Hello,

We supply dairy-barn equipment and look after it on the farm. Our customers want a self-driving robot that travels the feed alley and pushes scattered feed back to the feed fence, in both directions. We expect to sell 200 a year.

It has to pass 1,450 mm gates and an 1,800 mm rail. Our hoists allow 700 kg, and it should hang level. Plan for 400 N of feed resistance, at least 12 m/min on clear runs, and 10 % ramps between alleys, without feed. It runs on 24 V, with 950 W of rated load, for two hours between charges. If it dies in the alley, one person must be able to free it and push it away.

The alleys have a magnetic guide strip that reads up to 40 mm above the floor. Our dock charges from behind at 29 V and 25 A. Its two contacts are 70 mm apart, 688 mm above the floor and 220 mm right of the machine's centreline, and they reach up to 400 mm in over its rear edge.

Cows and people share the alley. The robot must stop when it touches someone on any side, and running gaps must keep fingers out to ISO 13857. The stop control belongs between 1.2 and 1.7 m up and must take a 200 N slap. A cow may lean on the machine's upper edge with 400 N. Silage acid and hosing are daily, so we want IP65 for the electrics. Batteries and wheels must be changeable in the barn.

Building one should cost no more than EUR 9,000. The maker is a sheet-metal fabrication shop. It can't carry press dies or moulds at this volume, and its skilled welding hours are short.

Regards,
Purchasing, barn equipment

## Design

**What the alley asks of the drives**

The 10 % ramp sets the wheel torque. At the 700 kg limit the slope takes 700 × 9.81 × 0.1 = 690 N, and 2 % rolling resistance adds 140 N. On two 250 mm wheels that is 52 N m each. Pushing 400 N of feed on the level takes only 25 N m each, plus rolling.

A 250 W, 1,500 rpm motor gives 1.59 N m. Through 80:1 at 90 % that is 114 N m, and I rate each wheel at 60 N m steady. The drivers hold it to 70 N m, because more could tip the robot. The speed is 1,500 / 80 × π × 0.25 = 14.7 m/min. At 110 N m both tyres would push with 2 × 110 / 0.125 = 1,760 N, and the structure must survive that against a kerb in case the limit fails. A driver that fails at its full 30 A could give more, up to the tyres' grip, which has to be worked out.

**A turning drum instead of a blade**

A fixed angled blade is cheapest, but feed has to slide along it and heaps up in front. It also throws to one side only, so the return trip needs a second blade. A drum that turns about a vertical axis rolls the feed sideways, and reversing it serves the other direction.

The drum is 1,220 mm across and surrounds the chassis. The castor's wheel sweeps to about 554 mm from the centre, and the drum's foot ring starts at 592 mm. The bumper brings the whole machine to 1,276 mm.

**Carrying and turning the drum**

A small central bearing would block the way for cables, or call for a slip ring. I use a bought slewing ring with a 520 mm bore, and the motor leads rise through it. A friction wheel on the rim would slip in wet feed, so the ring's own 120 teeth of module 6 are driven by a 24-tooth pinion.

Feed at the rim needs 400 × 0.61 = 244 N m. A 400 W motor gives 2.55 N m × 150 × 0.88 = 336 N m at 10 rpm, and the drum is rated at 250 N m, peak 330. The gearmotor's plate slides in slots to set the backlash.

A six-spoke carrier of 9.5 mm plate joins ring and drum. A 1,760 N kerb push at the foot acts 404.5 mm below it, which is 712 N m. The worst spoke end takes 2 × 712 / (6 × 0.578) = 411 N. Over 226 mm, on a 64 mm wide spoke, that is 96 MPa from the push alone, against 235 MPa yield.

**Wheels that need no exact alignment**

A gearbox flanged to the chassis, with an axle in two more bearings, needs three bores in line. That is slow work on a welded frame. Here a 30 mm C45 stub axle runs in two self-aligning flanged units, and the gearmotor hangs on its inner end. A 160 mm torque arm with a rubber bush stops it turning.

The wheel's centre lies 32 mm outside the outer bearing. With about 2,140 N on each wheel, bending is 68 N m, or 26 MPa in the shaft. Spring brakes hold the robot when power is off. One sprung lever on the deck opens both through a cable, so a dead machine can be pushed.

**Weight low and forward**

Two hours at 950 W is 1,900 Wh. Two 12 V, 110 Ah lead batteries hold 2,640 Wh. Lithium would be lighter, but it costs more, and the robot would need its weight replaced.

Five steel plates, 78 kg in all, lie under the batteries. I estimate the centre of gravity 158 mm ahead of the axle. At 606 kg, a push of 606 × 9.81 × 0.158 / 0.487 = 1,930 N at the bumper lifts the castor. Without the plates that falls to about 1,440 N, less than the tyres give if the drivers' limit fails.

**Touch, fingers and the stop control**

A stainless hoop floats on four rubber switching edges, one to each quarter. An edge closes after 1.5 mm and gives 5 mm more. At 3 m/min, 50 ms of delay takes 2.5 mm, and braking at an estimated 2.6 m/s² takes 0.5 mm. The robot goes faster only while the leading one of two radars finds 600 mm clear beyond the hoop. Ahead, the deck hides from it what is lower than about 170 mm there, so a lower sensor must be added.

A fixed band overlaps the drum's top by 32 mm. A ring at its mouth carries a rolled lining, 1.2 mm thick, which leaves a gap of 4 mm over a depth of 22 mm. The switching edges' leads climb behind the lining. For a slot of up to 8 mm ISO 13857 asks for 20 mm at most, so a fingertip doesn't get past it.

A stop button on the deck would be too low, so a mast carries a control box with the button at 1,472 mm. A 200 N slap bends the 48.3 × 2.6 mm tube with 164 N m, or 41 MPa.

**Materials and work for a fabrication shop**

At 200 a year, press dies and moulds don't pay. Nearly everything that the shop makes is laser-cut plate, rolled sheet, or sawn tube and bar. Chassis plates lock together with tabs and slots, which saves jigs and welding hours. The top plate's bearing seat is milled after welding, because the heat pulls it.

Stainless 304 goes where feed and hoses hit directly: drum, band, deck, housing and mast. The chassis inside is powder-coated S235, which is cheaper. The drum's skin is 1.9 mm, held round by a ring at the top and a 15.9 × 25.4 mm ring at the foot. The foot ring also holds the threads for a rubber skirt, which hangs to 5 mm above the floor.

**Keeping water out and cables moving**

Drivers, contactors and safety relay sit on one tray in a housing on the deck. Foam gaskets 5 mm thick are squeezed to 3.4 mm by fixed stops. Three conduits from the motors end in a gland plate over a hand hole in the deck, and have slack to lift it. Sensor, bumper and mast cables plug in there. The charging pads sit on the housing's rear wall, and the two guide sensors lie 30 mm above the floor.

**Assembly and service**

The order runs upward: chassis, castor and wheel drives, ballast and batteries, slewing ring and drum drive, carrier and drum, deck frame, deck, mast, electrics. One panel in the drum, held by ten screws, gives access for service, because the drum can turn it to the batteries, a wheel or the drum motor. The batteries slide out over the castor's bridge, which lies level with the ballast.

**Check against the brief**

- Width 1,276 mm and height 1,592 mm: met, against 1,450 and 1,800.
- Mass: met. The design figure is 550 kg, and a sum of the pieces comes nearer 606 kg, against 700.
- Level lift: to be tested. There are four eyes rated at 340 kg each, and I estimate 170 kg at most on one, on upright legs from a frame.
- 400 N of feed: to be tested. The rated 250 N m against 244 leaves next to nothing for the slewing ring's friction, which has to come out of the 330 N m peak. The ring's maker must state it before release.
- Speed: met at 14.7 m/min against 12, on clear floor only.
- 10 % ramp: met for torque, with 52 of 60 N m. Clearance is to be tested: on paper the rear skid passes the ramp's foot by about 1 mm, and the rubber tyres may sink by more than that under load. The skid must be thinned by what they prove to sink and wear. The drum's steel edge, 459 mm behind the axle, has only 50 − 0.1 × 459 = 4 mm, so the tyres must be changed before both add up to that. The rubber skirt drags there.
- 24 V and 950 W: the motors draw 1,056 W for their full 900 W. At the rated torques they give 560 W and draw about 660 W, leaving 290 W for brakes and electronics. Two hours uses 72 % of the nominal charge, which is tight for lead at 40 A. To be tested, once the batteries' maker confirms 79 Ah at that current.
- Freeing a dead robot: to be tested. The lever springs back, so one person has to hold it up and push at the same time. Rolling takes about 120 N, and the gearboxes' drag has yet to be worked out.
- Guide strip and dock: met. The sensors lie 30 mm up against 40, and the contacts need to reach in about 366 mm of their 400.
- Stop on touch: to be tested at the hoop, 476 to 498 mm up. Missed below and above it, where nothing feels a contact. The hoop must be made taller, to just under the deck's rim so that a leaning cow still bears on the deck, and it needs switching edges at its top too, or a push there may only tilt it. At 160 mm high it weighs about 15 kg instead of 2, and two rows of edges can take twice the force to close. How they carry it and still close softly has to be worked out. Drum and mast need a sensor, its type and price still open, that tells people and cows from feed and stops the robot before contact.
- Finger gap: to be tested. I estimate that 1,760 N at the hoop shifts the band by 3.5 mm, and the torque limit below makes that 3.5 × 1,120 / 1,760 = 2.2 mm. The ring alone, 12.7 mm deep, would leave 5.2 mm at rest and 7.4 mm under that push, and past 6 mm ISO 13857 asks for a depth of 20 mm. With the lining the gap is 4 mm at rest and 6.2 mm under the push, and the depth of 22 mm serves up to 8 mm. That leaves 8 − 4 − 2.2 = 1.8 mm for out of round, and as much before the drum rubs. Down a ramp the push may reach 1,330 N, which leaves about 1.4 mm. Shift and roundness are to be tested. The drum's wall has no open hole that a fingertip fits. The lining stands 9 mm above the ring, and water and silage acid can stay behind it, where the edges' leads come in. It needs 4 mm drain holes just above the ring.
- Stop control: met for height, 1,472 mm between 1,200 and 1,700, and for strength in the mast, 41 MPa against about 210 MPa yield. The button and the box's face are to be tested.
- 400 N on the edge: I estimate under 2 mm of sag. To be tested.
- IP65: to be tested for housing, box, motors, brakes and the main fuse, which has a sealed holder because the room inside the drum is open to the floor. Missed at the battery poles, which lie in the same room. They need sealed covers that leave the vents free, and how these seal on the batteries' lids and round the leads has to be worked out.
- Silage acid: not shown for the painted chassis, zinc-plated screws and bare gear teeth in that room. Their protection must be chosen and tested.
- Battery and wheel changes: to be tested. Both fit through the panel's opening, but a wheel needs the robot lifted first. The panel has no interlock, so the isolator must be switched off first. When off, its key takes a padlock that joins it to a lug on the housing. The isolator must be ordered with an 8 mm hole through that key. Four hardwood blocks, 200 mm high, come with the robot and carry it under the floor plates once it is lifted.
- EUR 9,000: not costed. Lead batteries, coated mild steel inside and parts without press dies serve it. Prices and welding hours must be added up before release.

The tipping margin is thin. At 550 kg the castor lifts at about 1,750 N, just under the 1,760 N that the tyres could give. So the drivers limit each wheel to 70 N m, which leaves 2 × 70 / 0.125 = 1,120 N. A push on the taller hoop at the rim, 640 mm up, lifts the castor at 1,750 × 0.487 / 0.64 = 1,330 N, which is still more. Down a ramp the slope adds 550 × 9.81 × 0.1 = 540 N to the push, which makes 1,660 N, too much for the taller hoop. There the drivers must hold each wheel to (1,330 − 540) × 0.125 / 2 = 49 N m.

The model that follows doesn't have the taller hoop, the sensor for drum and mast, the lower sensor ahead, the pole covers or the lining's drain holes yet, and its skid stays 15 mm thick until the tyres are tested. I won't release it before all six and the open points above are settled.

design.py (build123d, millimetres) builds the pieces and their assembly, and ends with product, the parts list, where each made piece names the folder of its shop programs. Its other words: bodies: what moves as one, the first standing still; joins: how the copies of a body hold; joints: a tree, each at 0 in the pose drawn; holds_by: the pair that keeps a setting, or hand, or load; couples: gears, screws, belts and cables; followers: pushed along until they touch; rolls: how it runs on the floor; cables: drawn only; order: each copy with the way it comes from, and how far; show: about six seconds of the product at work; along: threaded on before the wire is fixed; yearly: how many are made in a year; spec: the ratings, loads, sizes and flows of such a product; drives: what moves each axis; unit: two parts of one bought reducer or screw. Part 1 of 4:

FILE: design.py
import math

from build123d import *


# The drum turns about z, and the robot drives toward -y. Its left side is +x.
SIDES, SIDE_NAMES = (1, -1), ("left", "right")
UP = (Align.CENTER, Align.CENTER, Align.MIN)
DOWN = (Align.CENTER, Align.CENTER, Align.MAX)

# Stock gauges
SKIN, SHEET, FLANGE, LIGHT_PLATE = 1.9, 3.04, 4.76, 6.35
PLATE, THICK_PLATE, HEAVY_PLATE = 9.53, 12.7, 15.88

# Metric screws, by their diameter
CLEAR = {3: 3.4, 4: 4.5, 5: 5.5, 6: 6.6, 8: 9, 10: 11, 12: 13.5}
PITCH = {3: 0.5, 4: 0.7, 5: 0.8, 6: 1, 8: 1.25, 10: 1.5, 12: 1.75}
CAP_HEAD = {3: (5.5, 2.5), 4: (7, 3), 5: (8.5, 4), 6: (10, 5), 8: (13, 6), 10: (16, 8), 12: (18, 10)}  # ISO 4762: head, key
BUTTON_HEAD = {4: (7.6, 2.5), 5: (9.5, 3), 6: (10.5, 4), 8: (14, 5)}  # ISO 7380: head, key
LOCK_NUT = {5: (8, 4.7, 6.2), 6: (10, 5.2, 7), 10: (16, 8.4, 11.4)}  # ISO 7040: flats, hexagon's height, height
WASHER = {6: (6.4, 12, 1.6), 8: (8.4, 16, 1.6), 10: (10.5, 20, 2), 12: (13, 24, 2.5)}  # ISO 7089: bore, outside, thickness
HEX_HEAD = {10: (16, 6.4)}  # ISO 4017: flats, height
LEAD_IN = 0.8  # chamfer on bores and shaft ends

# Drum
DRUM_D, DRUM_Z = 1220, 50
DRUM_TOP = 508  # inside the band
SKIRT_T, SKIRT_Z = 8, 5
STRIP_H = 55
SKIRT_SCREWS = 32
SKIRT_SCREW_Z = DRUM_Z + STRIP_H / 2
SKIRT_SCREW_ANGLES = [(k + 0.5) * 360 / SKIRT_SCREWS for k in range(SKIRT_SCREWS)]  # from the seam
DRUM_SEAM_AT = 86.5  # the seam's angle from +x
FOOT_RING_T, FOOT_RING_H, TOP_RING_W, TOP_RING_T = 15.875, 25.4, 44.45, 7.938  # stiffening rings; the lower bears the wheels' full push
DRUM_INSIDE_R = DRUM_D / 2 - SKIN
SKIRT_SQUEEZE = 1  # under the clamp strip
SKIRT_PLAY, STRIP_HOLE, STRIP_GAP = 8, 8, 6  # slots set the skirt to the floor; wide holes and a gap let the strip draw tight
STRIP_R = DRUM_D / 2 + SKIRT_T - SKIRT_SQUEEZE + SKIN
SPOKES, SPOKE_W, SPOKE_R, DRUM_SCREW_R = 6, 64, 590, 578  # carrier
CARRIER_BORE, CARRIER_HUB_D = 624, 704
DRUM_SCREW_HOLE = 11  # takes up the rolled ring's runout
PANEL_W, PANEL_H, PANEL_R, PANEL_Z, PANEL_AT = 480, 330, 10, 290, 45  # service opening for batteries, wheels and motors; its angle from the seam
PANEL_GAP, PANEL_LAND = 1, 22

# Deck, band and eyes
BAND_D, BAND_Z, DECK_Z = 1250, 476, 640
BAND_SEAM_AT = 90
BAND_TOP, BAND_INSIDE_R = DECK_Z - SKIN, BAND_D / 2 - SKIN  # the deck is welded on, flush all round
BAND_RING_W, BAND_RING_Z = 31.75, 530  # keeps the band round
GUARD_H, GUARD_T = 12.7, 7.938
LINING_H, LINING_T = 22, 1.2  # inside the guard ring: it narrows and deepens the gap to the drum, and the edges' leads climb behind it
EYE_X, EYE_Y = 396, 250
REAR_EYE_AT = 40  # the second pair stands behind the housing, at this angle from +x and -x
EYE_OUTSIDE, EYE_INSIDE, EYE_H, EYE_COLLAR, EYE_SHANK = 54, 30, 53, 30, 20.5  # DIN 580 M12
DECK_SCREWS = 8
DECK_RING_R = round(math.hypot(EYE_X, EYE_Y))
DECK_RING_W = 50.8
DECK_RING_Z = DECK_Z - SKIN - THICK_PLATE
BEAM, BEAM_WALL, BEAM_CORNER, BEAM_L = 44.45, 3, 5, 880  # lifting beams
BEAM_Z = DECK_RING_Z - BEAM
BAR_W, BAR_T, BAR_L = 63.5, 19.05, 580  # post bars
BAR_Z = BEAM_Z - BAR_T
POST_D, POST_WALL, POST_X, POST_Y = 50.8, 5, 190, 120
GREASE_AT = (260, 320)  # nipple of the slewing ring's grease line

# Bumper: the hoop floats on four rubber switching edges, a quarter each, and feels a push from any side
HOOP_H, HOOP_T = 22, SHEET
EDGE_T, EDGE_WALL, EDGE_TRIP, EDGE_OVERTRAVEL = 10, 1, 1.5, 5  # an edge's contacts meet after 1.5, and its hollow back gives 5 more
EDGE_GAP, EDGE_CAP, EDGE_GLUE = 3, 6, 0.05  # between two edges, their closed ends, and the bond under the hoop
EDGE_NAMES, EDGE_TURNS = ("left", "rear", "right", "front"), (0, 90, 180, 270)
EDGE_LEAD_AT, EDGE_LEAD_Z, EDGE_OUTLET, EDGE_HOLE = -43, 493, (8, 3), 8.5  # its outlet passes the band: angle from the edge's middle, height, sizes
EDGE_LEAD_R, GROMMET_HOLE, GROMMET_D, GROMMET_BORE, GROMMET_LIP, GROMMET_BARB = 612, 8, 12, 4, 2, 0.5  # its lead passes the band ring
HOOP_R = BAND_D / 2 + EDGE_T + EDGE_GLUE + HOOP_T

# Housing and lid
HOUSING_W, HOUSING_R, LID_TOP, LID_RIM_H, LID_LAP = 720, 30, 777, 44, 5
HOUSING_L = 500
GASKET_T, GASKET_GAP = 5, 3.4  # foam, free and squeezed
BOSS_D, BOSS_SHANK, BOSS_L, BOSS_THREAD, BOSS_HOLE = 12.7, 10, 14, 8.5, 10  # blind nuts that the covers are screwed down on
BOSS_WAY, GASKET_HOLE, COVER_HOLE = 10.3, 13.5, 6.6  # in flange, gasket and cover
LAND, FRAME_CORNER = 26, 6  # width of the flanges that carry a gasket, and their inside corners
LID_UNDER = LID_TOP - SHEET
HOUSING_TOP = LID_UNDER - GASKET_GAP
LID_SCREW_PITCH = 200
BUTTON_AT, BUTTON_HEAD_D = [(-188, 60), (-141, 60)], 36  # start and reset
BUTTON_THREAD, BUTTON_DEPTH = 30, 30
WALL_FITTING_Z = 688  # isolator and charge pads, in the rear wall
ISOLATOR_X, ISOLATOR_THREAD, ISOLATOR_DEPTH, ISOLATOR_STUDS, ISOLATOR_SCREW_Z, SPINDLE_D = 240, 22, 50, 28, 30, 17  # two poles
ISOLATOR_KEY, LOCK_AT, LOCK_HOLE = (60, 16), (22, 29), 8  # a padlock holds the key off: its place along the key, and its height
CHARGE_X, CHARGE_BLOCK, CHARGE_SCREWS, CHARGE_WINDOW_D = -220, (136, 76.2, 15.875), 59, 26
CHARGE_COUNTERBORE = (10, 6)  # the screws' heads lie under the block's face
PAD, PAD_R, PAD_PITCH, PAD_SUNK, PAD_PLAY = (50, 40, 6.35), 6, 70, 3, 0.5
PAD_HOLE, PAD_COUNTERSINK, PAD_SCREW_L = 6.1, 13.5, 35  # for a brass ISO 10642 M6 that is soldered in
PAD_SEAL, PAD_SEAL_SEAT = (6, 1.5), (10, 1.15)  # O-ring: bore, cord; its recess: across, deep
BLOCK_GASKET = (114, 44, 6)  # foam, round both windows
GLAND_PLATE, GLAND_PLATE_Y, GLAND_LAND = (334, 116, 10), 165, 22  # it covers the hand hole in the deck
GLAND_PLATE_Z = DECK_Z + GASKET_GAP
CONDUIT_AT, CONDUIT_THREAD = [(x, GLAND_PLATE_Y) for x in (120, -120, 0)], 32  # left, right and drum motor
POWER_GLAND_AT = [(80, 147), (-80, 147)]  # plus, minus
SOCKET_AT = {"stop": (42, 183), "data": (-42, 183), "front sensor": (42, 147), "rear sensor": (-42, 147), "left edges": (80, 183), "right edges": (-80, 183)}
SOCKET_D, SOCKET_FACE, SOCKET_THREAD, SOCKET_TAIL, PLUG_L, PLUG_REACH, COUPLING_L = 20, 4, 16, 15, 55, 8.5, 48  # IEC 61076-2-101 M12
CONDUIT_D, POWER_D, SIGNAL_D, BOWDEN_D, DRIVE_D, WIRE_D = 21, 9, 6, 5, 4.5, 3  # cables

# Mast and control box
MAST_D, BOX_W, BOX_H, BOX_Z = 48.3, 222, 290, 1302
MAST_Y, MAST_WALL, MAST_WAY_D = 330, 2.6, 36
MAST_VENT_D, MAST_VENT_DROP = 8, 40  # lets the batteries' gas out, under the box
MAST_GLAND_PITCH, MAST_GLAND_ROOM, BOX_GLAND_ROOM = 24, 50, 30
MAST_FOOT, MAST_FOOT_HOLES, MAST_HEAD, MAST_HEAD_HOLES = 120, 88, 100, 76
MAST_PAD_W, MAST_PAD_Y = 140, 235
BOX_Y, BOX_DEPTH = 210, 230  # front face and depth
DOOR_R = 3
BOX_FLOOR = (BOX_W - 6, BOX_DEPTH - 8)  # the plate that stiffens the box's floor
STOP_Z, STOP_GUARD_D, STOP_GUARD_H, STOP_TAG = 1472, 56, 30, 52
STOP_LUG, STOP_RING_D = (16, 35, 12), 14  # the guard's upper lug: width, reach, height; the ring on the head
STOP_HOLE, STOP_THREAD, STOP_GUARD_T, STOP_DEPTH = 22.3, 22, 1.5, 47
STOP_NUT_D, STOP_NUT_H, STOP_PANEL = 29, 6, 2  # the fixing ring, and the panel that it is listed for
BUZZER_X, BUZZER_Z, BUZZER_HOLE = 68, 1362, 5
BUZZER_D, BUZZER_H = 30, 15
ROUTER_X, ROUTER_Y, ROUTER_Z, ROUTER_W, ROUTER_H = 67, 198, 1187, 78, 78
ROUTER_STUD, ROUTER_STUD_Z = (6, 3), 42  # the screw heads on its sides
ROUTER_DEPTH, ROUTER_SCREWS, ROUTER_FLANGE, ROUTER_BOLT_Y = 60, 44, 42, 234
AERIAL_L, AERIALS = 135, [(-23, 27), (33, 46)]  # place along the router, lean to the left
AERIAL_COLLAR = (10, 8, 22)  # across, from the ball's middle, long
BOX_GLAND_AT = (-73, 260)
RADAR_AT = [(-20, 240), (20, 408)]  # in the box's floor, they look down over the deck: one ahead and one behind
RADAR_THREAD, RADAR_L, RADAR_FACE, RADAR_NUT = 30, 34, (40, 4), (36, 5)
COMPUTER_Y, COMPUTER_Z, COMPUTER_BRACKET_H = 272, 1385, 135

# Chassis
FLOOR_Z = 50
FLOOR_TOP = FLOOR_Z + THICK_PLATE
SIDE_X = 300  # outer face of a side plate
SIDE_IN = SIDE_X - THICK_PLATE
TOP_Z, SEAT_DEPTH = 440, 4
TOP_UNDER = TOP_Z - HEAVY_PLATE
SEAT_Z = TOP_Z - SEAT_DEPTH
FRONT_Y, REAR_Y, NOSE_Y, TAIL_Y = -330, 360, -450, 510
BAY = 132  # open motor bay between the two floors
LEDGE = 15
BULKHEAD_Y, WINDOW = 335, (420, 150, 270)  # window: length, height, z
SIDE_WINDOW, SIDE_WINDOW_AT = (340, 120), (-70, 320)
TAB_L, TAB_H, TAB_PLAY = 60, 8, 0.5
FRONT_TABS, REAR_TAB, TOP_TABS, BULKHEAD_TABS, BRIDGE_TAB = (-260, -60), 310, (-240, 280), (140, 340), -385
DRAIN_X, DRAIN_Y, DRAIN = 240, -160, (240, 40)
HATCH = (300, 430, 60)  # cable way in the top plate: width, length, corner
FIXTURE_X, FIXTURE_Y, FIXTURE_D = 245, 280, 12  # holes that hold the top plate on the mill
BALLAST, BALLAST_R, BALLAST_BOLTS, BALLAST_STACK, BALLAST_Y = (280, 280, 25.4), 20, 110, 5, -150
BALLAST_TOP = FLOOR_TOP + BALLAST_STACK * BALLAST[2]
# The skid stands 35 up and ends 338 behind the axle: it clears the foot of a 10 % ramp
SKID, SKID_Y, SKID_SCREWS, SKID_BEVEL, SKID_LAND, SKID_COUNTERBORE = (120, 63.5, 15), 470, 80, 4, 7, 18
SENSOR, SENSOR_SCREWS, SENSOR_EAR = (170, 40, 20), 190, 8
SENSOR_AT = [(0, -305), (0, 370)]  # one leads in each direction of travel
SENSOR_NECK, SENSOR_WAY = (16, 14), 24  # its M12 connector stands up through the floor, in a hole that passes the coupling too

# Castor
CASTOR_Y, CASTOR_D, CASTOR_W, CASTOR_H, CASTOR_TRAIL = -450, 125, 40, 165, 40
CASTOR_PLATE, CASTOR_HOLES = (140, 110, 4), (105, 80)
CASTOR_RACE, CASTOR_NECK, CASTOR_HUB, CASTOR_AXLE = 86, 14, 50, 12
SHIMS = 3
BRIDGE_Z = CASTOR_H + SHIMS * SHEET
BRIDGE_TOP, BRIDGE_BACK = BRIDGE_Z + HEAVY_PLATE, FRONT_Y - 5

# Wheel drives
WHEEL_D, WHEEL_W, TRACK, AXLE_Y = 250, 80, 700, 160
RIM_D, HUB_D, HUB_L, LUGS = 200, 60, 50, 24
AXLE_D, AXLE_END_D, COLLAR_D, COLLAR_L, SHAFT_PLAY = 30, 22, 37, 6, 0.02
AXLE_END_L, AXLE_JOURNAL_L, AXLE_SEAT_L = 53, 97, 49
WHEEL_KEY, REDUCER_KEY, PINION_KEY, BRAKE_KEY = (8, 7, 40), (6, 6, 45), (8, 7, 25), (3, 3, 10)  # DIN 6885 A
KEYWAY = {3: (1.8, 1.4), 6: (3.5, 2.8), 8: (4, 3.3)}  # depth in the shaft and in the hub, by the key's width
END_WASHER_D, END_THREAD, END_HOLE = 42, 23, 28
UCF_SIDE, UCF_BOLTS, UCF_HOLE, UCF_FLANGE, UCF_HUB_D, UCF_HUB, UCF_MIDDLE, UCF_H = 108, 83, 12, 14, 80, 31, 18, 40.2  # UCF206
UCF_SEAT, UCF_OUTER_W, UCF_INNER_D, UCF_INNER_L = 62, 19, 39.7, 38.1
UCF_GRUB, UCF_KEY, UCF_END = 6, 3, 5  # its two grub screws, their key, and their place from the long end
AXLE_WAY_D = 46
ARM_L, ARM_R, ARM_EYE_R, ARM_PLAY = 160, 62, 22, 4  # torque arm; its screw finds its height in a slot
BUSH_D, BUSH_L, BUSH_SLEEVE, BUSH_GRIP, SPACER_D = 22, 15, (14, 17), 0.03, 25.4  # rubber bush: outer sleeve, inner sleeve, interference
PILOT_D, PILOT_H, REDUCER_PCD, REDUCER_D, REDUCER_L = 80, 4, 100, 115, 100  # size 115 planetary reducer
PILOT_PLAY = 0.4
OUTPUT_D, OUTPUT_L, GEAR_ROOM_D, ROTOR_SHAFT_D = 50, 55, 96, 17
MOTOR_SIDE, WHEEL_MOTOR_L, DRUM_MOTOR_L, STATOR_D, ROTOR_D = 110, 88, 110, 100, 60
TERMINAL_BOX, SPOUT = (64, 32, 56), 22
BRAKE_D, BRAKE_L, BRAKE_PCD, BRAKE_BORE, BRAKE_ROOM_D = 84, 37, 66, 10, 76
LEVER_Z, LEVER_L, LEVER_T, LEVER_PIN, LEVER_SWING = 27, 110, 4, 5, 7  # the brake's hand release
BRAKE_SWITCH, BRAKE_SWITCH_AT = (20, 24, 18), (0, 56, 2)  # the lever at rest holds its pin in
BRAKE_PIN_D, BRAKE_PIN_L, BRAKE_PIN_TRAVEL = 4, 18, 8
RELEASE_AT, RELEASE_TURN = (150, 375), 90  # the lever on the deck that pulls both; it points to the rear
RELEASE_FOOT, RELEASE_SCREWS, RELEASE_SPIGOT = (60, 56, 3), 40, 10
RELEASE_HOLE = RELEASE_SPIGOT + 0.3
RELEASE_R, RELEASE_Z, RELEASE_W, RELEASE_PIN, RELEASE_L, RELEASE_SWING = 17, 38, 14, 8, 110, 90
RELEASE_GUARD, RELEASE_GUARD_X, RELEASE_GUARD_R = (160, 84, 70), 28, 15  # a hand goes in between its cheeks, and a muzzle doesn't
WHEEL_RATIO, DRUM_RATIO, MOTOR_RPM = 80, 30, 1500
COLLAR_X = SIDE_X + UCF_H
HUB_X = COLLAR_X + COLLAR_L
REDUCER_X = COLLAR_X - AXLE_JOURNAL_L - PILOT_H
BUSH_X = REDUCER_X + PLATE / 2
SPACER_L = SIDE_IN - BUSH_X - BUSH_SLEEVE[1] / 2
BRAKE_X = REDUCER_X - REDUCER_L - WHEEL_MOTOR_L
REDUCER_KEY_AT = -AXLE_JOURNAL_L - AXLE_END_L / 2  # along the axle, from its collar
WHEEL_KEY_AT = COLLAR_L + AXLE_SEAT_L / 2

# Drum drive
MODULE, RING_TEETH, PINION_TEETH, PRESSURE_ANGLE, BACKLASH, ROOT_R = 6, 120, 24, 20, 0.25, 2.8
PINION_Y = MODULE * (RING_TEETH + PINION_TEETH) / 2
SLEW_BORE, SLEW_TRACK, SLEW_BALL, SLEW_RIM_D, SLEW_H, SLEW_STEP, SLEW_FACE = 520, 610, 20, 700, 38, 8, 30
SLEW_BOLTS, SLEW_INNER_R, SLEW_OUTER_R = 12, 279, 330
SEAT_D, SEAT_PLAY = 612, 0.2
SPIGOT_R, POST_SEAT_R = (SLEW_BORE - SEAT_PLAY) / 2, POST_D / 2 + SEAT_PLAY
CARRIER_Z = SEAT_Z + SLEW_STEP + SLEW_H
PINION_BORE, PINION_HUB_D, PINION_HUB_L, PINION_FACE, PINION_RECESS_D, PINION_RECESS = 25, 50, 12, 34, 46, 12
PINION_HUB_R = 2
PINION_SHOULDER = 16  # above the reducer's face
PINION_TIP_D = MODULE * (PINION_TEETH + 2)
PINION_SEAT_L = PINION_HUB_L + PINION_FACE - PINION_RECESS
MOTOR_PLATE, MOTOR_PLATE_SCREWS, MESH_PLAY = (260, 136, 15), (212, 84), 6  # it slides in slots, to set the backlash at the ring's high tooth
MOTOR_PLATE_Z = TOP_UNDER - PLATE
NOTCH_W = PINION_TIP_D + 8  # the gearmotor comes out of the top plate with its pinion on

# Batteries: they stand on the ballast, level with the castor bridge, and slide out over it
BATTERY, BATTERY_X, BATTERY_Y = (175, 394, 190), 101, -143  # EN 50342 case LN6
BATTERY_FOOT, BATTERY_LID = (10.5, 19), 35  # hold-down ledge: depth, height
POLE, POLE_D, POLE_WELL = (-58, 165, 18), 17, (66, 22)  # the poles lie in wells, under the lid's top
BATTERY_Z, BATTERY_FRONT = BALLAST_TOP + SKIN, BATTERY_Y - BATTERY[1] / 2
DIVIDER, DIVIDER_WALL, DIVIDER_CORNER, DIVIDER_L, HEAD_WAY = 25.4, 2, 3, 300, 17
BATTERY_PAD, TRAY_PAD_Z = (300, 24, 3), 17.5  # foam strips take up the batteries' tolerance
TRAY_BACK = BATTERY_Y + BATTERY[1] / 2 + GASKET_GAP + SKIN
BATTERY_TRAY = (382, TRAY_BACK - BRIDGE_BACK - 2, 30)  # outside sizes
TRAY_RELIEF = 4 * SKIN  # the corners stay open, and drain
CLAMP, TIE_PITCH, TIE_Y = (340, 52, 6), 200, -365
CLAMP_Y, CLAMP_Z = BATTERY_FRONT + BATTERY_FOOT[0] - CLAMP[1] / 2, BATTERY_Z + BATTERY_FOOT[1] + GASKET_GAP
SLEEVE_D, SLEEVE_WALL, SLEEVE_L = 15.875, 2, CLAMP_Z - BRIDGE_TOP  # the tie screws bear on sleeves, not on the batteries
FUSE_AT = (-330, 240)  # on the left side plate: y, z

# Electrical tray
TRAY, TRAY_Y, MOUNT_PITCH, MOUNT_D, MOUNT_H, MOUNT_STUD = (650, 320), -55, (620, 290), 20, 15, 18
TRAY_TOP = DECK_Z + MOUNT_H + FLANGE
EAR, EAR_T = 12, 3  # screw ears of the bought devices
DRIVER, CONTACTOR, BUS_BAR = (126, 95, 40), (56, 50, 52), (120, 24, 22)  # length between the ears, width, height
SAFETY_RELAY, CONVERTER, LOGIC_FUSE, GYRO, DIODE = (120, 80, 55), (74, 60, 30), (50, 30, 28), (48, 44, 24), (60, 44, 30)
MAIN_FUSE, COMPUTER = (66, 36, 24), (96, 90, 36)
TERMINAL_H = 10
DRIVER_AT = [(x, 25, 90) for x, _ in CONDUIT_AT]  # x, y, turn
CONTACTOR_AT, DIODE_AT = [(250, 65, 0), (250, -10, 180)], (-255, 65, 0)  # two in series, and the charge diode
BUS_BAR_AT = [(90, -80, 0), (-90, -80, 0)]  # the fuse block on plus, and the bus bar on minus
SAFETY_RELAY_AT, CONVERTER_AT, LOGIC_FUSE_AT, GYRO_AT = (240, -120, 0), (-240, -140, 0), (250, -57, 0), (110, -170, 0)
BOARD, BOARD_AT, BOARD_PITCH, BOARD_HOLE, BOARD_R, STANDOFF_H = (130, 80, 1.6), (-50, -160), (60, 70), 3.2, 3, 10
BOARD_TERMINALS = {"supply": (-40, 31), "dock": (-20, 31), "bus": (18, 31), "buttons": (42, 31), "sensor": (18, -31), "mast": (42, -31)}


def grid(pitch_x, pitch_y, x=0, y=0):
    """The corners of a rectangle about x, y."""
    return [(x + i * pitch_x / 2, y + k * pitch_y / 2) for i in SIDES for k in SIDES]


def pair(pitch, x=0, y=0, turn=0):
    """Two places about x, y, on a line at that angle."""
    return [(x + u, y + v) for u, v in circle(pitch / 2, 2, turn)]


def circle(radius, count, first=0):
    """Places evenly spaced on a circle."""
    return [polar(radius, first + k * 360 / count) for k in range(count)]


def polar(radius, angle):
    return radius * math.cos(math.radians(angle)), radius * math.sin(math.radians(angle))


def symmetric(half):
    """A whole outline from its half on +x."""
    return half + [(-x, y) for x, y in reversed(half)]


def radial(angle, radius, z):
    """On a drum's wall, with z pointing outward."""
    return Rot(0, 0, angle) * Pos(radius, 0, z) * Rot(0, 90, 0)


def on_drum(along):
    """The angle that a length takes on the drum's outside."""
    return math.degrees(along / (DRUM_D / 2))


def ears(size, x=0, y=0, turn=0):
    """The two screw holes of a bought device."""
    return pair(size[0] + EAR, x, y, turn)


# Hole patterns that two or more pieces share
EYE_HOLES = pair(2 * EYE_X, 0, -EYE_Y) + [polar(DECK_RING_R, a) for a in (REAR_EYE_AT, 180 - REAR_EYE_AT)]
EDGE_LEADS_AT = [turn + EDGE_LEAD_AT for turn in EDGE_TURNS]
GROMMET_HOLES = [polar(EDGE_LEAD_R, a) for a in EDGE_LEADS_AT]
RELEASE_HOLES = pair(RELEASE_SCREWS, -RELEASE_R, 0, 90)
GLAND_PLATE_HOLES = [(i * (GLAND_PLATE[0] - GLAND_LAND) / 2, k * (GLAND_PLATE[1] - GLAND_LAND) / 2) for i in (-1, 0, 1) for k in SIDES]
CHARGE_HOLES = grid(PAD_PITCH, CHARGE_SCREWS)
DECK_HOLES = circle(DECK_RING_R, DECK_SCREWS)
POST_HOLES = grid(2 * POST_X, 2 * POST_Y)
MAST_HOLES = grid(MAST_FOOT_HOLES, MAST_FOOT_HOLES, 0, MAST_Y)
HEAD_HOLES = grid(MAST_HEAD_HOLES, MAST_HEAD_HOLES, 0, MAST_Y)
LID_HOLES = [(s * (HOUSING_W - LAND) / 2, k * LID_SCREW_PITCH) for s in SIDES for k in (-1, 0, 1)]
DOOR_HOLES = [(i * (BOX_W - LAND) / 2, k * (BOX_H - LAND) / 2) for i in (-1, 0, 1) for k in (-1, 0, 1) if i or k]
PANEL_HOLES = [(i * (PANEL_W - PANEL_LAND) / 6, k * (PANEL_H - PANEL_LAND) / 2) for i in (-3, -1, 1, 3) for k in (-1, 0, 1) if abs(i) == 3 or k]  # along the drum, and up
MAST_GLAND_AT = pair(MAST_GLAND_PITCH, 0, MAST_Y)  # stop cable, data cable
MOUNT_HOLES = grid(*MOUNT_PITCH, 0, TRAY_Y)
CASTOR_BOLTS = grid(*CASTOR_HOLES, 0, CASTOR_Y)
BEARING_HOLES = grid(UCF_BOLTS, UCF_BOLTS)
WHEEL_REDUCER_HOLES = circle(REDUCER_PCD / 2, 4)
DRUM_REDUCER_HOLES = circle(REDUCER_PCD / 2, 4, 45)
MOTOR_PLATE_HOLES = grid(*MOTOR_PLATE_SCREWS, 0, PINION_Y)
BRAKE_HOLES = circle(BRAKE_PCD / 2, 3, 30)
SLEW_INNER_HOLES = circle(SLEW_INNER_R, SLEW_BOLTS, 180 / SLEW_BOLTS)
SLEW_OUTER_HOLES = circle(SLEW_OUTER_R, SLEW_BOLTS, 180 / SLEW_BOLTS)
SPOKE_HOLES = circle(DRUM_SCREW_R, SPOKES, 180 / SPOKES)
BALLAST_HOLES = pair(BALLAST_BOLTS, 0, BALLAST_Y, 90)
TIE_HOLES = pair(TIE_PITCH, 0, TIE_Y)
FUSE_HOLES = ears(MAIN_FUSE, *FUSE_AT)
SKID_HOLES = pair(SKID_SCREWS, 0, SKID_Y)
SENSOR_HOLES = [pair(SENSOR_SCREWS, *at) for at in SENSOR_AT]
ROUTER_BOLTS = pair(ROUTER_SCREWS, ROUTER_X, ROUTER_BOLT_Y)
BOARD_HOLES = [p for k in (-1, 0, 1) for p in pair(BOARD_PITCH[1], k * BOARD_PITCH[0], 0, 90)]
STANDOFF_HOLES = [(BOARD_AT[0] + x, BOARD_AT[1] + y) for x, y in BOARD_HOLES]
DEVICES = [(DRIVER, at) for at in DRIVER_AT] + [(CONTACTOR, at) for at in CONTACTOR_AT] + [(BUS_BAR, at) for at in BUS_BAR_AT]
DEVICES += [(SAFETY_RELAY, SAFETY_RELAY_AT), (CONVERTER, CONVERTER_AT), (LOGIC_FUSE, LOGIC_FUSE_AT), (GYRO, GYRO_AT), (DIODE, DIODE_AT)]
DEVICE_HOLES = [p for size, at in DEVICES for p in ears(size, *at)]
SLOT_ACROSS, SLOT_ALONG = THICK_PLATE + TAB_PLAY, TAB_L + TAB_PLAY
SIDE_MIDDLE = SIDE_X - THICK_PLATE / 2


# ---------------------------------------------------------------- chassis
def make_side_plate():
    """x runs toward the rear, y upward."""
    with BuildPart() as plate:
        with BuildSketch() as outline:
            Polygon((FRONT_Y, FLOOR_TOP), (REAR_Y, FLOOR_TOP), (REAR_Y, TOP_UNDER), (FRONT_Y + 30, TOP_UNDER), (NOSE_Y, BRIDGE_Z + 45), (NOSE_Y, BRIDGE_Z - 25), align=None)
            fillet(outline.vertices().group_by(Axis.X)[0], 30)
            with Locations(*[(y, FLOOR_TOP) for y in (*FRONT_TABS, REAR_TAB)], *[(y, TOP_UNDER) for y in TOP_TABS]):
                Rectangle(TAB_L, 2 * TAB_H)
            with Locations(*[(BULKHEAD_Y + PLATE / 2, z) for z in BULKHEAD_TABS]):
                Rectangle(PLATE + TAB_PLAY, SLOT_ALONG, mode=Mode.SUBTRACT)
            with Locations((BRIDGE_TAB, BRIDGE_Z + HEAVY_PLATE / 2)):
                Rectangle(SLOT_ALONG, HEAVY_PLATE + TAB_PLAY, mode=Mode.SUBTRACT)
            with Locations(SIDE_WINDOW_AT):
                SlotOverall(*SIDE_WINDOW, mode=Mode.SUBTRACT)
            with Locations((AXLE_Y, WHEEL_D / 2 + ARM_L)):
                SlotOverall(CLEAR[10] + ARM_PLAY, CLEAR[10], rotation=90, mode=Mode.SUBTRACT)
        extrude(amount=THICK_PLATE)
        with Locations(*FUSE_HOLES):
            Hole(4 / 2)
        with Locations((AXLE_Y, WHEEL_D / 2)):
            Hole(AXLE_WAY_D / 2)
            with Locations(*BEARING_HOLES):
                Hole(CLEAR[10] / 2)
    return plate.part


def make_bulkhead():
    wide = SIDE_IN - LEDGE
    with BuildPart() as plate:
        with BuildSketch():
            Polygon(*symmetric([(wide, FLOOR_TOP), (SIDE_IN, FLOOR_TOP + LEDGE), (SIDE_IN, TOP_UNDER - LEDGE), (wide, TOP_UNDER)]), align=None)
            with Locations(*[(s * SIDE_IN, z) for s in SIDES for z in BULKHEAD_TABS]):
                Rectangle(2 * TAB_H, TAB_L)
            with Locations((0, WINDOW[2])):
                SlotOverall(*WINDOW[:2], mode=Mode.SUBTRACT)
        extrude(amount=PLATE)
    return plate.part


def make_castor_bridge():
    nose = CASTOR_Y - CASTOR_PLATE[1] / 2 - 10
    with BuildPart() as plate:
        with BuildSketch():
            Polygon(*symmetric([(CASTOR_PLATE[0] / 2 + 10, nose), (SIDE_IN, NOSE_Y + LEDGE), (SIDE_IN, BRIDGE_BACK)]), align=None)
            with Locations(*pair(2 * SIDE_IN, 0, BRIDGE_TAB)):
                Rectangle(2 * TAB_H, TAB_L)
        extrude(amount=HEAVY_PLATE)
        with Locations(*CASTOR_BOLTS, *TIE_HOLES):
            Hole(10 / 2)
    return plate.part


def make_front_floor():
    edge, waist = SIDE_X + LEDGE, SIDE_X + 4
    with BuildPart() as plate:
        with BuildSketch() as outline:
            Polygon(*symmetric([(edge, FRONT_Y), (edge, AXLE_Y - 180), (waist, AXLE_Y - 120), (waist, AXLE_Y - BAY / 2)]), align=None)
            fillet(outline.vertices().group_by(Axis.Y)[0], 10)
            with Locations(*[(s * SIDE_MIDDLE, y) for s in SIDES for y in FRONT_TABS]):
                Rectangle(SLOT_ACROSS, SLOT_ALONG, mode=Mode.SUBTRACT)
            with Locations(*pair(2 * DRAIN_X, 0, DRAIN_Y)):  # feed falls out here
                SlotOverall(*DRAIN, rotation=90, mode=Mode.SUBTRACT)
        extrude(amount=THICK_PLATE)
        for places, d in ((BALLAST_HOLES, 10), (SENSOR_HOLES[0], 6), (SENSOR_AT[:1], SENSOR_WAY)):
            with Locations(*places):
                Hole(d / 2)
    return plate.part


def make_rear_floor():
    front, edge = AXLE_Y + BAY / 2, SIDE_X + LEDGE
    with BuildPart() as plate:
        with BuildSketch():
            Polygon(*symmetric([(SIDE_X, front), (edge, front + 80), (edge, REAR_Y + LEDGE), (SKID[0] / 2 + 20, TAIL_Y)]), align=None)
            with Locations(*pair(2 * SIDE_MIDDLE, 0, REAR_TAB)):
                Rectangle(SLOT_ACROSS, SLOT_ALONG, mode=Mode.SUBTRACT)
        extrude(amount=THICK_PLATE)
        for places, d in ((SKID_HOLES, 8), (SENSOR_HOLES[1], 6), (SENSOR_AT[1:], SENSOR_WAY)):
            with Locations(*places):
                Hole(d / 2)
    return plate.part


def top_plate_blank():
    """The top plate as it is cut, before its seats are milled."""
    with BuildPart() as plate:
        with BuildSketch():
            with Locations((0, (FRONT_Y + REAR_Y + LEDGE) / 2)):
                RectangleRounded(2 * SIDE_X + 40, REAR_Y + LEDGE - FRONT_Y, 20)
            with Locations((0, PINION_Y - LEDGE)):  # fork for the motor plate
                RectangleRounded(MOTOR_PLATE[0], MOTOR_PLATE[1] + 2 * LEDGE, MOTOR_PLATE[2])
            with Locations((0, PINION_Y + NOTCH_W / 2)):
                SlotCenterToCenter(NOTCH_W, NOTCH_W, rotation=90, mode=Mode.SUBTRACT)
            RectangleRounded(*HATCH, mode=Mode.SUBTRACT)
            with Locations(*[(s * SIDE_MIDDLE, y) for s in SIDES for y in TOP_TABS]):
                Rectangle(SLOT_ACROSS, SLOT_ALONG, mode=Mode.SUBTRACT)
            with Locations(*grid(2 * FIXTURE_X, 2 * FIXTURE_Y)):
                Circle(FIXTURE_D / 2, mode=Mode.SUBTRACT)
        extrude(amount=HEAVY_PLATE)
    return plate.part


def make_top_plate():
    with BuildPart() as plate:
        add(top_plate_blank())
        with BuildSketch(Plane.XY.offset(HEAVY_PLATE)):  # seats of the slewing ring and the posts
            Circle(SEAT_D / 2)
            Circle(SPIGOT_R, mode=Mode.SUBTRACT)
            with Locations(*POST_HOLES):
                Circle(POST_SEAT_R)
        extrude(amount=-SEAT_DEPTH, mode=Mode.SUBTRACT)
        rims = plate.edges().filter_by(GeomType.CIRCLE).group_by(Axis.Z)[-1]
        chamfer(rims.filter_by(lambda e: min(abs(e.radius - r) for r in (POST_SEAT_R, SPIGOT_R)) < 0.01), LEAD_IN)
        with Locations(*SLEW_INNER_HOLES, *POST_HOLES):
            Hole(12 / 2)
        with Locations(*MOTOR_PLATE_HOLES):
            Hole(10 / 2)
    return plate.part


def make_castor_shim():
    with BuildPart() as shim:
        with BuildSketch():
            RectangleRounded(*CASTOR_PLATE[:2], 10)
        extrude(amount=SHEET)
        with GridLocations(*CASTOR_HOLES, 2, 2):
            Hole(CLEAR[10] / 2)
    return shim.part


def make_skid():
    """z points to the floor."""
    with BuildPart() as skid:
        Box(*SKID, align=UP)
        chamfer(skid.edges().filter_by(Axis.X).group_by(Axis.Z)[-1], SKID_BEVEL)
        with Locations((0, 0, SKID[2])), Locations(*pair(SKID_SCREWS)):
            CounterBoreHole(CLEAR[8] / 2, SKID_COUNTERBORE / 2, SKID[2] - SKID_LAND)
    return skid.part


def make_ballast_plate():
    with BuildPart() as plate:
        with BuildSketch():
            RectangleRounded(*BALLAST[:2], BALLAST_R)
        extrude(amount=BALLAST[2])
        with Locations(*pair(BALLAST_BOLTS, turn=90)):
            Hole(CLEAR[10] / 2)
    return plate.part


def channel(width, height, thickness):
    """Section of a folded U that stands on the origin, with inside radii of one thickness."""
    with BuildSketch() as section:
        with Locations((0, height)):
            RectangleRounded(width, 2 * height, 2 * thickness)
            RectangleRounded(width - 2 * thickness, 2 * (height - thickness), thickness, mode=Mode.SUBTRACT)
        Rectangle(width, 2 * height, mode=Mode.INTERSECT)
    return section.sketch


def angle_section(foot, height, thickness):
    """Section of a folded L with its heel on the origin."""
    with BuildSketch() as section:
        with Locations((foot, 0)):
            add(channel(2 * foot, height, thickness))
        Rectangle(2 * foot, 2 * height, mode=Mode.INTERSECT)
    return section.sketch


def make_battery_tray():
    """The rear flange's heel is y = 0, and the far end is open."""
    width, length, height = BATTERY_TRAY
    with BuildPart() as tray:
        with BuildSketch(Plane.XZ.offset(-length)):
            add(channel(width, height, SKIN))
        extrude(amount=length - TRAY_RELIEF)
        with BuildSketch(Plane.YZ):
            add(angle_section(length, height, SKIN))
        extrude(amount=width / 2 - TRAY_RELIEF, both=True)
        with Locations(*pair(BALLAST_BOLTS, 0, TRAY_BACK - BALLAST_Y, 90)):
            Hole(CLEAR[10] / 2)
    return tray.part


def square_tube(side, wall, corner, length):
    """A length of hollow section, along x."""
    with BuildPart() as tube:
        with BuildSketch(Plane.YZ):
            RectangleRounded(side, side, corner)
            RectangleRounded(side - 2 * wall, side - 2 * wall, corner - wall, mode=Mode.SUBTRACT)
        extrude(amount=length / 2, both=True)
    return tube.part


def make_battery_divider():
    with BuildPart() as divider:
        add(square_tube(DIVIDER, DIVIDER_WALL, DIVIDER_CORNER, DIVIDER_L))
        with Locations(*pair(BALLAST_BOLTS)):  # the heads of the ballast's screws sink in here
            Hole(HEAD_WAY / 2)
    return divider.part


def make_tie_sleeve():
    return rolled_ring(SLEEVE_D / 2, SLEEVE_WALL, SLEEVE_L)


def make_battery_pad():
    with BuildPart() as pad:
        with BuildSketch():
            RectangleRounded(*BATTERY_PAD)
        extrude(amount=GASKET_T)
    return pad.part


def make_battery_clamp():
    with BuildPart() as clamp:
        with BuildSketch():
            RectangleRounded(*CLAMP)
        extrude(amount=LIGHT_PLATE)
        with Locations(*pair(TIE_PITCH, 0, TIE_Y - CLAMP_Y)):
            Hole(CLEAR[10] / 2)
    return clamp.part


# ---------------------------------------------------------------- drives
def shaft_keyway(key, shaft_d):
    """Plane of a keyway's floor, on the +y side of a shaft along z."""
    return Plane((0, shaft_d / 2 - KEYWAY[key[0]][0], 0), x_dir=(0, 0, 1), z_dir=(0, 1, 0))


def keyed_bore(d, key):
    """Section of a bore with its DIN 6885 keyway toward +y."""
    with BuildSketch() as section:
        Circle(d / 2)
        Rectangle(key[0], d / 2 + KEYWAY[key[0]][1], align=(Align.CENTER, Align.MIN))
    return section.sketch


def make_stub_axle():
    """The collar's inner face is z = 0; the wheel sits at +z."""
    tip, step, end = -AXLE_JOURNAL_L - AXLE_END_L, -AXLE_JOURNAL_L, COLLAR_L + AXLE_SEAT_L
    small, large = (AXLE_END_D - SHAFT_PLAY) / 2, (AXLE_D - SHAFT_PLAY) / 2
    with BuildPart() as axle:
        with BuildSketch(Plane.XZ):
            Polygon((0, tip), (small - LEAD_IN, tip), (small, tip + LEAD_IN), (small, step), (large - LEAD_IN, step), (large, step + LEAD_IN), (large, 0), (COLLAR_D / 2, 0),
                    (COLLAR_D / 2, COLLAR_L), (large, COLLAR_L), (large, end - LEAD_IN), (large - LEAD_IN, end), (0, end), align=None)
        revolve(axis=Axis.Z)
        for key, d, at in ((REDUCER_KEY, AXLE_END_D, REDUCER_KEY_AT), (WHEEL_KEY, AXLE_D, WHEEL_KEY_AT)):
            with BuildSketch(shaft_keyway(key, d)), Locations((at, 0)):
                SlotOverall(key[2], key[0])
            extrude(amount=key[1], mode=Mode.SUBTRACT)
        with Locations((0, 0, end)):
            Cylinder(10 / 2, END_THREAD, align=DOWN, mode=Mode.SUBTRACT)
            Cylinder((10 - PITCH[10]) / 2, END_HOLE, align=DOWN, mode=Mode.SUBTRACT)
    return axle.part


def make_torque_arm():
    """The gearmotor hangs on its axle, and this arm only keeps it from turning and from sliding off."""
    with BuildPart() as arm:
        with BuildSketch():
            Circle(ARM_R)
            with Locations((0, ARM_L)):
                Circle(ARM_EYE_R)
            lean = math.degrees(math.asin((ARM_R - ARM_EYE_R) / ARM_L))
            x, y = polar(ARM_EYE_R, lean)
            Polygon(*symmetric([polar(ARM_R, lean), (x, ARM_L + y)]), align=None)
        extrude(amount=PLATE)
        Hole((PILOT_D + PILOT_PLAY) / 2)
        with Locations(*WHEEL_REDUCER_HOLES):
            Hole(CLEAR[8] / 2)
        with Locations((0, ARM_L, PLATE)):
            CounterSinkHole((BUSH_D - BUSH_GRIP) / 2, BUSH_D / 2 + LEAD_IN, counter_sink_angle=90)
    return arm.part


def make_arm_spacer():
    with BuildPart() as spacer:
        Cylinder(SPACER_D / 2, SPACER_L, align=UP)
        Hole(CLEAR[10] / 2)
    return spacer.part


def make_motor_plate():
    with BuildPart() as plate:
        with BuildSketch():
            RectangleRounded(*MOTOR_PLATE)
            with GridLocations(*MOTOR_PLATE_SCREWS, 2, 2):
                SlotOverall(CLEAR[10] + MESH_PLAY, CLEAR[10], rotation=90, mode=Mode.SUBTRACT)
        extrude(amount=PLATE)
        Hole((PILOT_D + PILOT_PLAY) / 2)
        with Locations(*DRUM_REDUCER_HOLES):
            Hole(CLEAR[8] / 2)
    return plate.part


def make_end_washer():
    with BuildPart() as washer:
        Cylinder(END_WASHER_D / 2, FLANGE, align=UP)
        Hole(CLEAR[10] / 2)
    return washer.part


def gear_outline(teeth):
    """Involute teeth, with one tooth on +x; each of the two gears gives half of the backlash."""
    pitch_r, pressure = MODULE * teeth / 2, math.radians(PRESSURE_ANGLE)
    base_r, tip_r, root_r = pitch_r * math.cos(pressure), pitch_r + MODULE, pitch_r - 1.25 * MODULE
    start_r = max(base_r, root_r)

    def half_angle(r):
        roll = math.acos(min(base_r / r, 1))
        return math.degrees((math.pi * MODULE - BACKLASH) / (4 * pitch_r) + math.tan(pressure) - pressure - math.tan(roll) + roll)

    radii = [start_r + (tip_r - start_r) * (k / 5) ** 1.5 for k in range(6)]
    with BuildSketch() as gear:
        with BuildLine():
            for k in range(teeth):
                at, step = k * 360 / teeth, 360 / teeth
                for s in SIDES:
                    Spline(*[polar(r, at + s * half_angle(r)) for r in radii])
                    if root_r < start_r:
                        Line(polar(root_r, at + s * half_angle(start_r)), polar(start_r, at + s * half_angle(start_r)))
                CenterArc((0, 0), tip_r, at - half_angle(tip_r), 2 * half_angle(tip_r))
                CenterArc((0, 0), root_r, at + half_angle(start_r), step - 2 * half_angle(start_r))
        make_face()
    return gear.sketch


def make_pinion():
    with BuildPart() as pinion:
        Cylinder(PINION_HUB_D / 2, PINION_HUB_L, align=UP)
        with BuildSketch(Plane.XY.offset(PINION_HUB_L)) as teeth:
            add(gear_outline(PINION_TEETH))
            fillet(teeth.vertices().filter_by(lambda v: math.hypot(v.X, v.Y) < PINION_TIP_D / 2 - 2.2 * MODULE), ROOT_R)
        extrude(amount=PINION_FACE)
        fillet(pinion.edges().filter_by(GeomType.CIRCLE).filter_by(lambda e: abs(e.radius - PINION_HUB_D / 2) < 0.01).sort_by(Axis.Z)[-1], PINION_HUB_R)
        with Locations((0, 0, PINION_SEAT_L)):  # the end washer lies below the carrier's spokes
            Cylinder(PINION_RECESS_D / 2, PINION_RECESS, align=UP, mode=Mode.SUBTRACT)
        with BuildSketch():
            add(keyed_bore(PINION_BORE, PINION_KEY), rotation=-90)
        extrude(amount=PINION_SEAT_L, mode=Mode.SUBTRACT)
        Cone(PINION_BORE / 2 + LEAD_IN, PINION_BORE / 2, LEAD_IN, align=UP, mode=Mode.SUBTRACT)
    return pinion.part


# ---------------------------------------------------------------- drum
def make_carrier():
    with BuildPart() as carrier:
        with BuildSketch() as outline:
            Circle(CARRIER_HUB_D / 2)
            with PolarLocations(SPOKE_R / 2, SPOKES, 180 / SPOKES):
                Rectangle(SPOKE_R, SPOKE_W)
            fillet(outline.vertices().filter_by(lambda v: math.hypot(v.X, v.Y) < CARRIER_HUB_D / 2 + 1 and abs(v.Y) > 1), 40)
            fillet(outline.vertices().filter_by(lambda v: math.hypot(v.X, v.Y) > SPOKE_R), 10)
            Circle(CARRIER_BORE / 2, mode=Mode.SUBTRACT)
        extrude(amount=PLATE)
        with Locations(*SLEW_OUTER_HOLES):
            Hole(CLEAR[12] / 2)
        with Locations(*SPOKE_HOLES):
            Hole(8 / 2)
    return carrier.part

def rolled_ring(radius, thickness, height):
    """A ring of that outer radius on z = 0, with its seam on +x."""
    with BuildPart() as ring:
        with BuildSketch():
            Circle(radius)
            Circle(radius - thickness, mode=Mode.SUBTRACT)
        extrude(amount=height)
    return ring.part


def screwed_ring(radius, thickness, height, hole_z, hole_d, play=0):
    """A ring with the skirt's screw holes; with play they are upright slots."""
    with BuildPart() as ring:
        add(rolled_ring(radius, thickness, height))
        with BuildSketch(*[Plane(radial(a, radius, hole_z)) for a in SKIRT_SCREW_ANGLES]):
            if play:
                SlotOverall(hole_d + play, hole_d)
            else:
                Circle(hole_d / 2)
        extrude(amount=1.5 * thickness, both=True, mode=Mode.SUBTRACT)
    return ring.part


def curved_panel(radius, thickness, margin, hole_d=0):
    """A rolled sheet about +x, larger than the service opening by the margin."""
    angle = on_drum(PANEL_W + 2 * margin)
    with BuildPart() as panel:
        with BuildSketch(Plane.XZ.rotated((0, 0, -angle / 2))), Locations((radius - thickness / 2, 0)):
            Rectangle(thickness, PANEL_H + 2 * margin)
        revolve(axis=Axis.Z, revolution_arc=angle)
        fillet(panel.edges().filter_by(lambda e: abs(e.length - thickness) < 0.01), max(PANEL_R + margin, FRAME_CORNER))
        if hole_d:
            with Locations(*[radial(on_drum(along), radius, z) for along, z in PANEL_HOLES]):
                Cylinder(hole_d / 2, 3 * thickness, mode=Mode.SUBTRACT)
    return panel.part


def make_drum_shell():
    with BuildPart() as shell:
        add(screwed_ring(DRUM_D / 2, SKIN, DRUM_TOP - DRUM_Z, SKIRT_SCREW_Z - DRUM_Z, CLEAR[6]))
        with Locations(Pos(0, 0, PANEL_Z - DRUM_Z) * Rot(0, 0, PANEL_AT)):  # service opening
            add(curved_panel(DRUM_D / 2 + SKIN, 3 * SKIN, 0), mode=Mode.SUBTRACT)
    return shell.part


def make_service_panel():  # lies flush in the drum
    return curved_panel(DRUM_D / 2, SKIN, -PANEL_GAP, CLEAR[6])


def make_panel_frame():
    with BuildPart() as backing:
        add(curved_panel(DRUM_INSIDE_R, LIGHT_PLATE, PANEL_LAND, 6))
        add(curved_panel(DRUM_D / 2, 2 * LIGHT_PLATE, -PANEL_LAND), mode=Mode.SUBTRACT)
    return backing.part


def make_drum_top_ring():
    with BuildPart() as ring:
        add(rolled_ring(DRUM_INSIDE_R, TOP_RING_W, TOP_RING_T))
        with Locations(*SPOKE_HOLES):
            Hole(DRUM_SCREW_HOLE / 2)
    return ring.part


def make_drum_foot_ring():  # tapped for the skirt's screws
    return screwed_ring(DRUM_INSIDE_R, FOOT_RING_T, FOOT_RING_H, FOOT_RING_H / 2, 6)


def make_skirt():
    return screwed_ring(DRUM_D / 2 + SKIRT_T, SKIRT_T, DRUM_Z + STRIP_H - SKIRT_Z, SKIRT_SCREW_Z - SKIRT_Z, CLEAR[6], SKIRT_PLAY)


def make_clamp_strip():
    with BuildPart() as strip:
        add(screwed_ring(STRIP_R, SKIN, STRIP_H, STRIP_H / 2, STRIP_HOLE))
        with Locations((STRIP_R, 0)):
            Box(3 * SKIN, STRIP_GAP, STRIP_H, align=UP, mode=Mode.SUBTRACT)
    return strip.part


# ---------------------------------------------------------------- deck frame
def make_deck_post():
    return rolled_ring(POST_D / 2, POST_WALL, BAR_Z - SEAT_Z)


def make_post_bar():
    with BuildPart() as bar:
        Box(BAR_W, BAR_L, BAR_T, align=UP)
        with Locations(*pair(2 * POST_Y, turn=90)):
            Hole(CLEAR[12] / 2)
    return bar.part


def make_lifting_beam():
    with BuildPart() as beam:
        add(square_tube(BEAM, BEAM_WALL, BEAM_CORNER, BEAM_L))
        with Locations(*pair(2 * EYE_X)):  # room for the eyes' shanks
            Cylinder(CLEAR[12] / 2, BEAM, align=UP, mode=Mode.SUBTRACT)
    return beam.part


def make_deck_ring():
    with BuildPart() as ring:
        add(rolled_ring(DECK_RING_R + DECK_RING_W / 2, DECK_RING_W, THICK_PLATE))
        with Locations(*EYE_HOLES):
            Hole(12 / 2)
        with Locations(*DECK_HOLES):
            Hole(8 / 2)
    return ring.part


def make_mast_pad():
    with BuildPart() as pad:
        with BuildSketch():
            with Locations((0, MAST_PAD_Y)):
                Rectangle(MAST_PAD_W, DECK_RING_R, align=(Align.CENTER, Align.MIN))
            Circle(DECK_RING_R - DECK_RING_W / 2, mode=Mode.INTERSECT)
        extrude(amount=THICK_PLATE)
        with Locations((0, MAST_Y)):
            Hole(MAST_WAY_D / 2)
        with Locations(*MAST_HOLES):
            Hole(10 / 2)
    return pad.part


# ---------------------------------------------------------------- deck and housing
def make_deck():
    holes = [(EYE_HOLES, CLEAR[12]), (DECK_HOLES, CLEAR[8]), (MAST_HOLES, CLEAR[10]), ([(0, MAST_Y)], MAST_WAY_D + 4), (MOUNT_HOLES, CLEAR[6]), ([GREASE_AT], 10.3)]
    with BuildPart() as deck:
        with BuildSketch():
            Circle(BAND_D / 2)
            with Locations((0, GLAND_PLATE_Y)):  # hand hole, inside the housing
                RectangleRounded(GLAND_PLATE[0] - 2 * GLAND_LAND, GLAND_PLATE[1] - 2 * GLAND_LAND, FRAME_CORNER, mode=Mode.SUBTRACT)
        extrude(amount=SKIN)
        for places, d in holes:
            with Locations(*places):
                Hole(d / 2)
        with Locations((0, GLAND_PLATE_Y)), Locations(*GLAND_PLATE_HOLES):
            Hole(BOSS_WAY / 2)
        with Locations(Pos(*RELEASE_AT) * Rot(0, 0, RELEASE_TURN)):
            Hole(RELEASE_HOLE / 2)
            with Locations(*RELEASE_HOLES):
                Hole(CLEAR[6] / 2)
    return deck.part


def make_gland_plate():
    with BuildPart() as plate:
        with BuildSketch(), Locations((0, GLAND_PLATE_Y)):
            RectangleRounded(*GLAND_PLATE)
            with Locations(*GLAND_PLATE_HOLES):
                Circle(COVER_HOLE / 2, mode=Mode.SUBTRACT)
        extrude(amount=SHEET)
        for places, d in ((CONDUIT_AT, CONDUIT_THREAD + 0.3), (POWER_GLAND_AT, 16.3), (SOCKET_AT.values(), SOCKET_THREAD + 0.2)):
            with Locations(*places):
                Hole(d / 2)
    return plate.part


def make_gland_gasket():
    return frame(*GLAND_PLATE, GLAND_LAND, GASKET_T, GLAND_PLATE_HOLES, GASKET_HOLE)


def make_release_guard():  # it is screwed down under the release lever's foot
    length, width, height = RELEASE_GUARD
    with BuildPart() as guard:
        with BuildSketch(Plane.YZ.offset(RELEASE_GUARD_X)):
            add(channel(width, height, SHEET))
        extrude(amount=length / 2, both=True)
        fillet(guard.edges().filter_by(Axis.Y).group_by(Axis.Z)[-1], RELEASE_GUARD_R)
        Hole(RELEASE_HOLE / 2)
        with Locations(*RELEASE_HOLES):
            Hole(CLEAR[6] / 2)
    return guard.part


def make_band():
    with BuildPart() as band:
        add(rolled_ring(BAND_D / 2, SKIN, BAND_TOP - BAND_Z))
        with Locations(*[radial(a - BAND_SEAM_AT, BAND_D / 2, EDGE_LEAD_Z - BAND_Z) for a in EDGE_LEADS_AT]):  # behind the switching edges
            Cylinder(EDGE_HOLE / 2, 3 * SKIN, mode=Mode.SUBTRACT)
    return band.part


def make_band_ring():
    with BuildPart() as ring:
        add(rolled_ring(BAND_INSIDE_R, BAND_RING_W, FLANGE))
        with Locations(*GROMMET_HOLES):
            Hole(GROMMET_HOLE / 2)
    return ring.part


def make_hoop():
    return rolled_ring(HOOP_R, HOOP_T, HOOP_H)


def make_guard_ring():
    return rolled_ring(BAND_INSIDE_R, GUARD_T, GUARD_H)


def make_guard_lining():
    return rolled_ring(BAND_INSIDE_R - GUARD_T, LINING_T, LINING_H)


def frame(width, length, radius, across, height, holes=(), hole_d=0):
    """A rounded rectangular ring on z = 0."""
    with BuildPart() as ring:
        with BuildSketch():
            RectangleRounded(width, length, radius)
            RectangleRounded(width - 2 * across, length - 2 * across, max(radius - across, FRAME_CORNER), mode=Mode.SUBTRACT)
        extrude(amount=height)
        if holes:
            with Locations(*holes):
                Hole(hole_d / 2)
    return ring.part


WALL_H = HOUSING_TOP - FLANGE - DECK_Z
WALL_HOLES = [(ISOLATOR_X, WALL_FITTING_Z, ISOLATOR_THREAD + 0.3)] + [(*p, CHARGE_WINDOW_D) for p in pair(PAD_PITCH, CHARGE_X, WALL_FITTING_Z)]
WALL_HOLES += [(CHARGE_X + x, WALL_FITTING_Z + z, BOSS_WAY) for x, z in CHARGE_HOLES]
LID = (HOUSING_W + 2 * LID_LAP, HOUSING_L + 2 * LID_LAP, HOUSING_R + LID_LAP)


def make_housing_wall():
    with BuildPart() as wall:
        add(frame(HOUSING_W, HOUSING_L, HOUSING_R, SKIN, WALL_H))
        for x, z, d in WALL_HOLES:  # in the rear wall
            with Locations((x, HOUSING_L / 2, z - DECK_Z)):
                Cylinder(d / 2, 3 * SKIN, rotation=(90, 0, 0), mode=Mode.SUBTRACT)
    return wall.part


def make_lock_lug():
    """It stands on the wall, z = 0, beside the isolator's key when that is off."""
    with BuildPart() as lug:
        with BuildSketch(Plane.YZ.offset(-ISOLATOR_KEY[1] / 2 - 2)):
            with Locations((LOCK_AT[0], 0)):
                Rectangle(2 * LOCK_HOLE, LOCK_AT[1] - SKIN + LOCK_HOLE, align=(Align.CENTER, Align.MIN))
            with Locations((LOCK_AT[0], LOCK_AT[1] - SKIN)):
                Circle(LOCK_HOLE / 2, mode=Mode.SUBTRACT)
        extrude(amount=-SHEET)
        fillet(lug.edges().filter_by(Axis.X).group_by(Axis.Z)[-1], 4)
    return lug.part


def make_housing_flange():
    return frame(HOUSING_W, HOUSING_L, HOUSING_R, LAND, FLANGE, LID_HOLES, BOSS_WAY)


def make_cover_boss():
    """Its collar stands on z = 0, and stops the cover at the gasket's squeeze."""
    with BuildPart() as boss:
        Cylinder(BOSS_D / 2, GASKET_GAP, align=UP)
        Cylinder(BOSS_SHANK / 2, BOSS_L - GASKET_GAP, align=DOWN)
        with Locations((0, 0, GASKET_GAP)):
            Cylinder(5 / 2, BOSS_THREAD, align=DOWN, mode=Mode.SUBTRACT)
            Cylinder((5 - PITCH[5]) / 2, BOSS_HOLE, align=DOWN, mode=Mode.SUBTRACT)
    return boss.part


def make_lid_gasket():
    return frame(HOUSING_W, HOUSING_L, HOUSING_R, LAND, GASKET_T, LID_HOLES, GASKET_HOLE)


def make_lid_top():
    with BuildPart() as top:
        with BuildSketch():
            RectangleRounded(*LID)
        extrude(amount=SHEET)
        with Locations(*LID_HOLES):
            Hole(COVER_HOLE / 2)
        with Locations(*BUTTON_AT):
            Hole((BUTTON_THREAD + 0.3) / 2)
    return top.part


def make_lid_rim():
    return frame(*LID, SKIN, LID_RIM_H - SHEET)
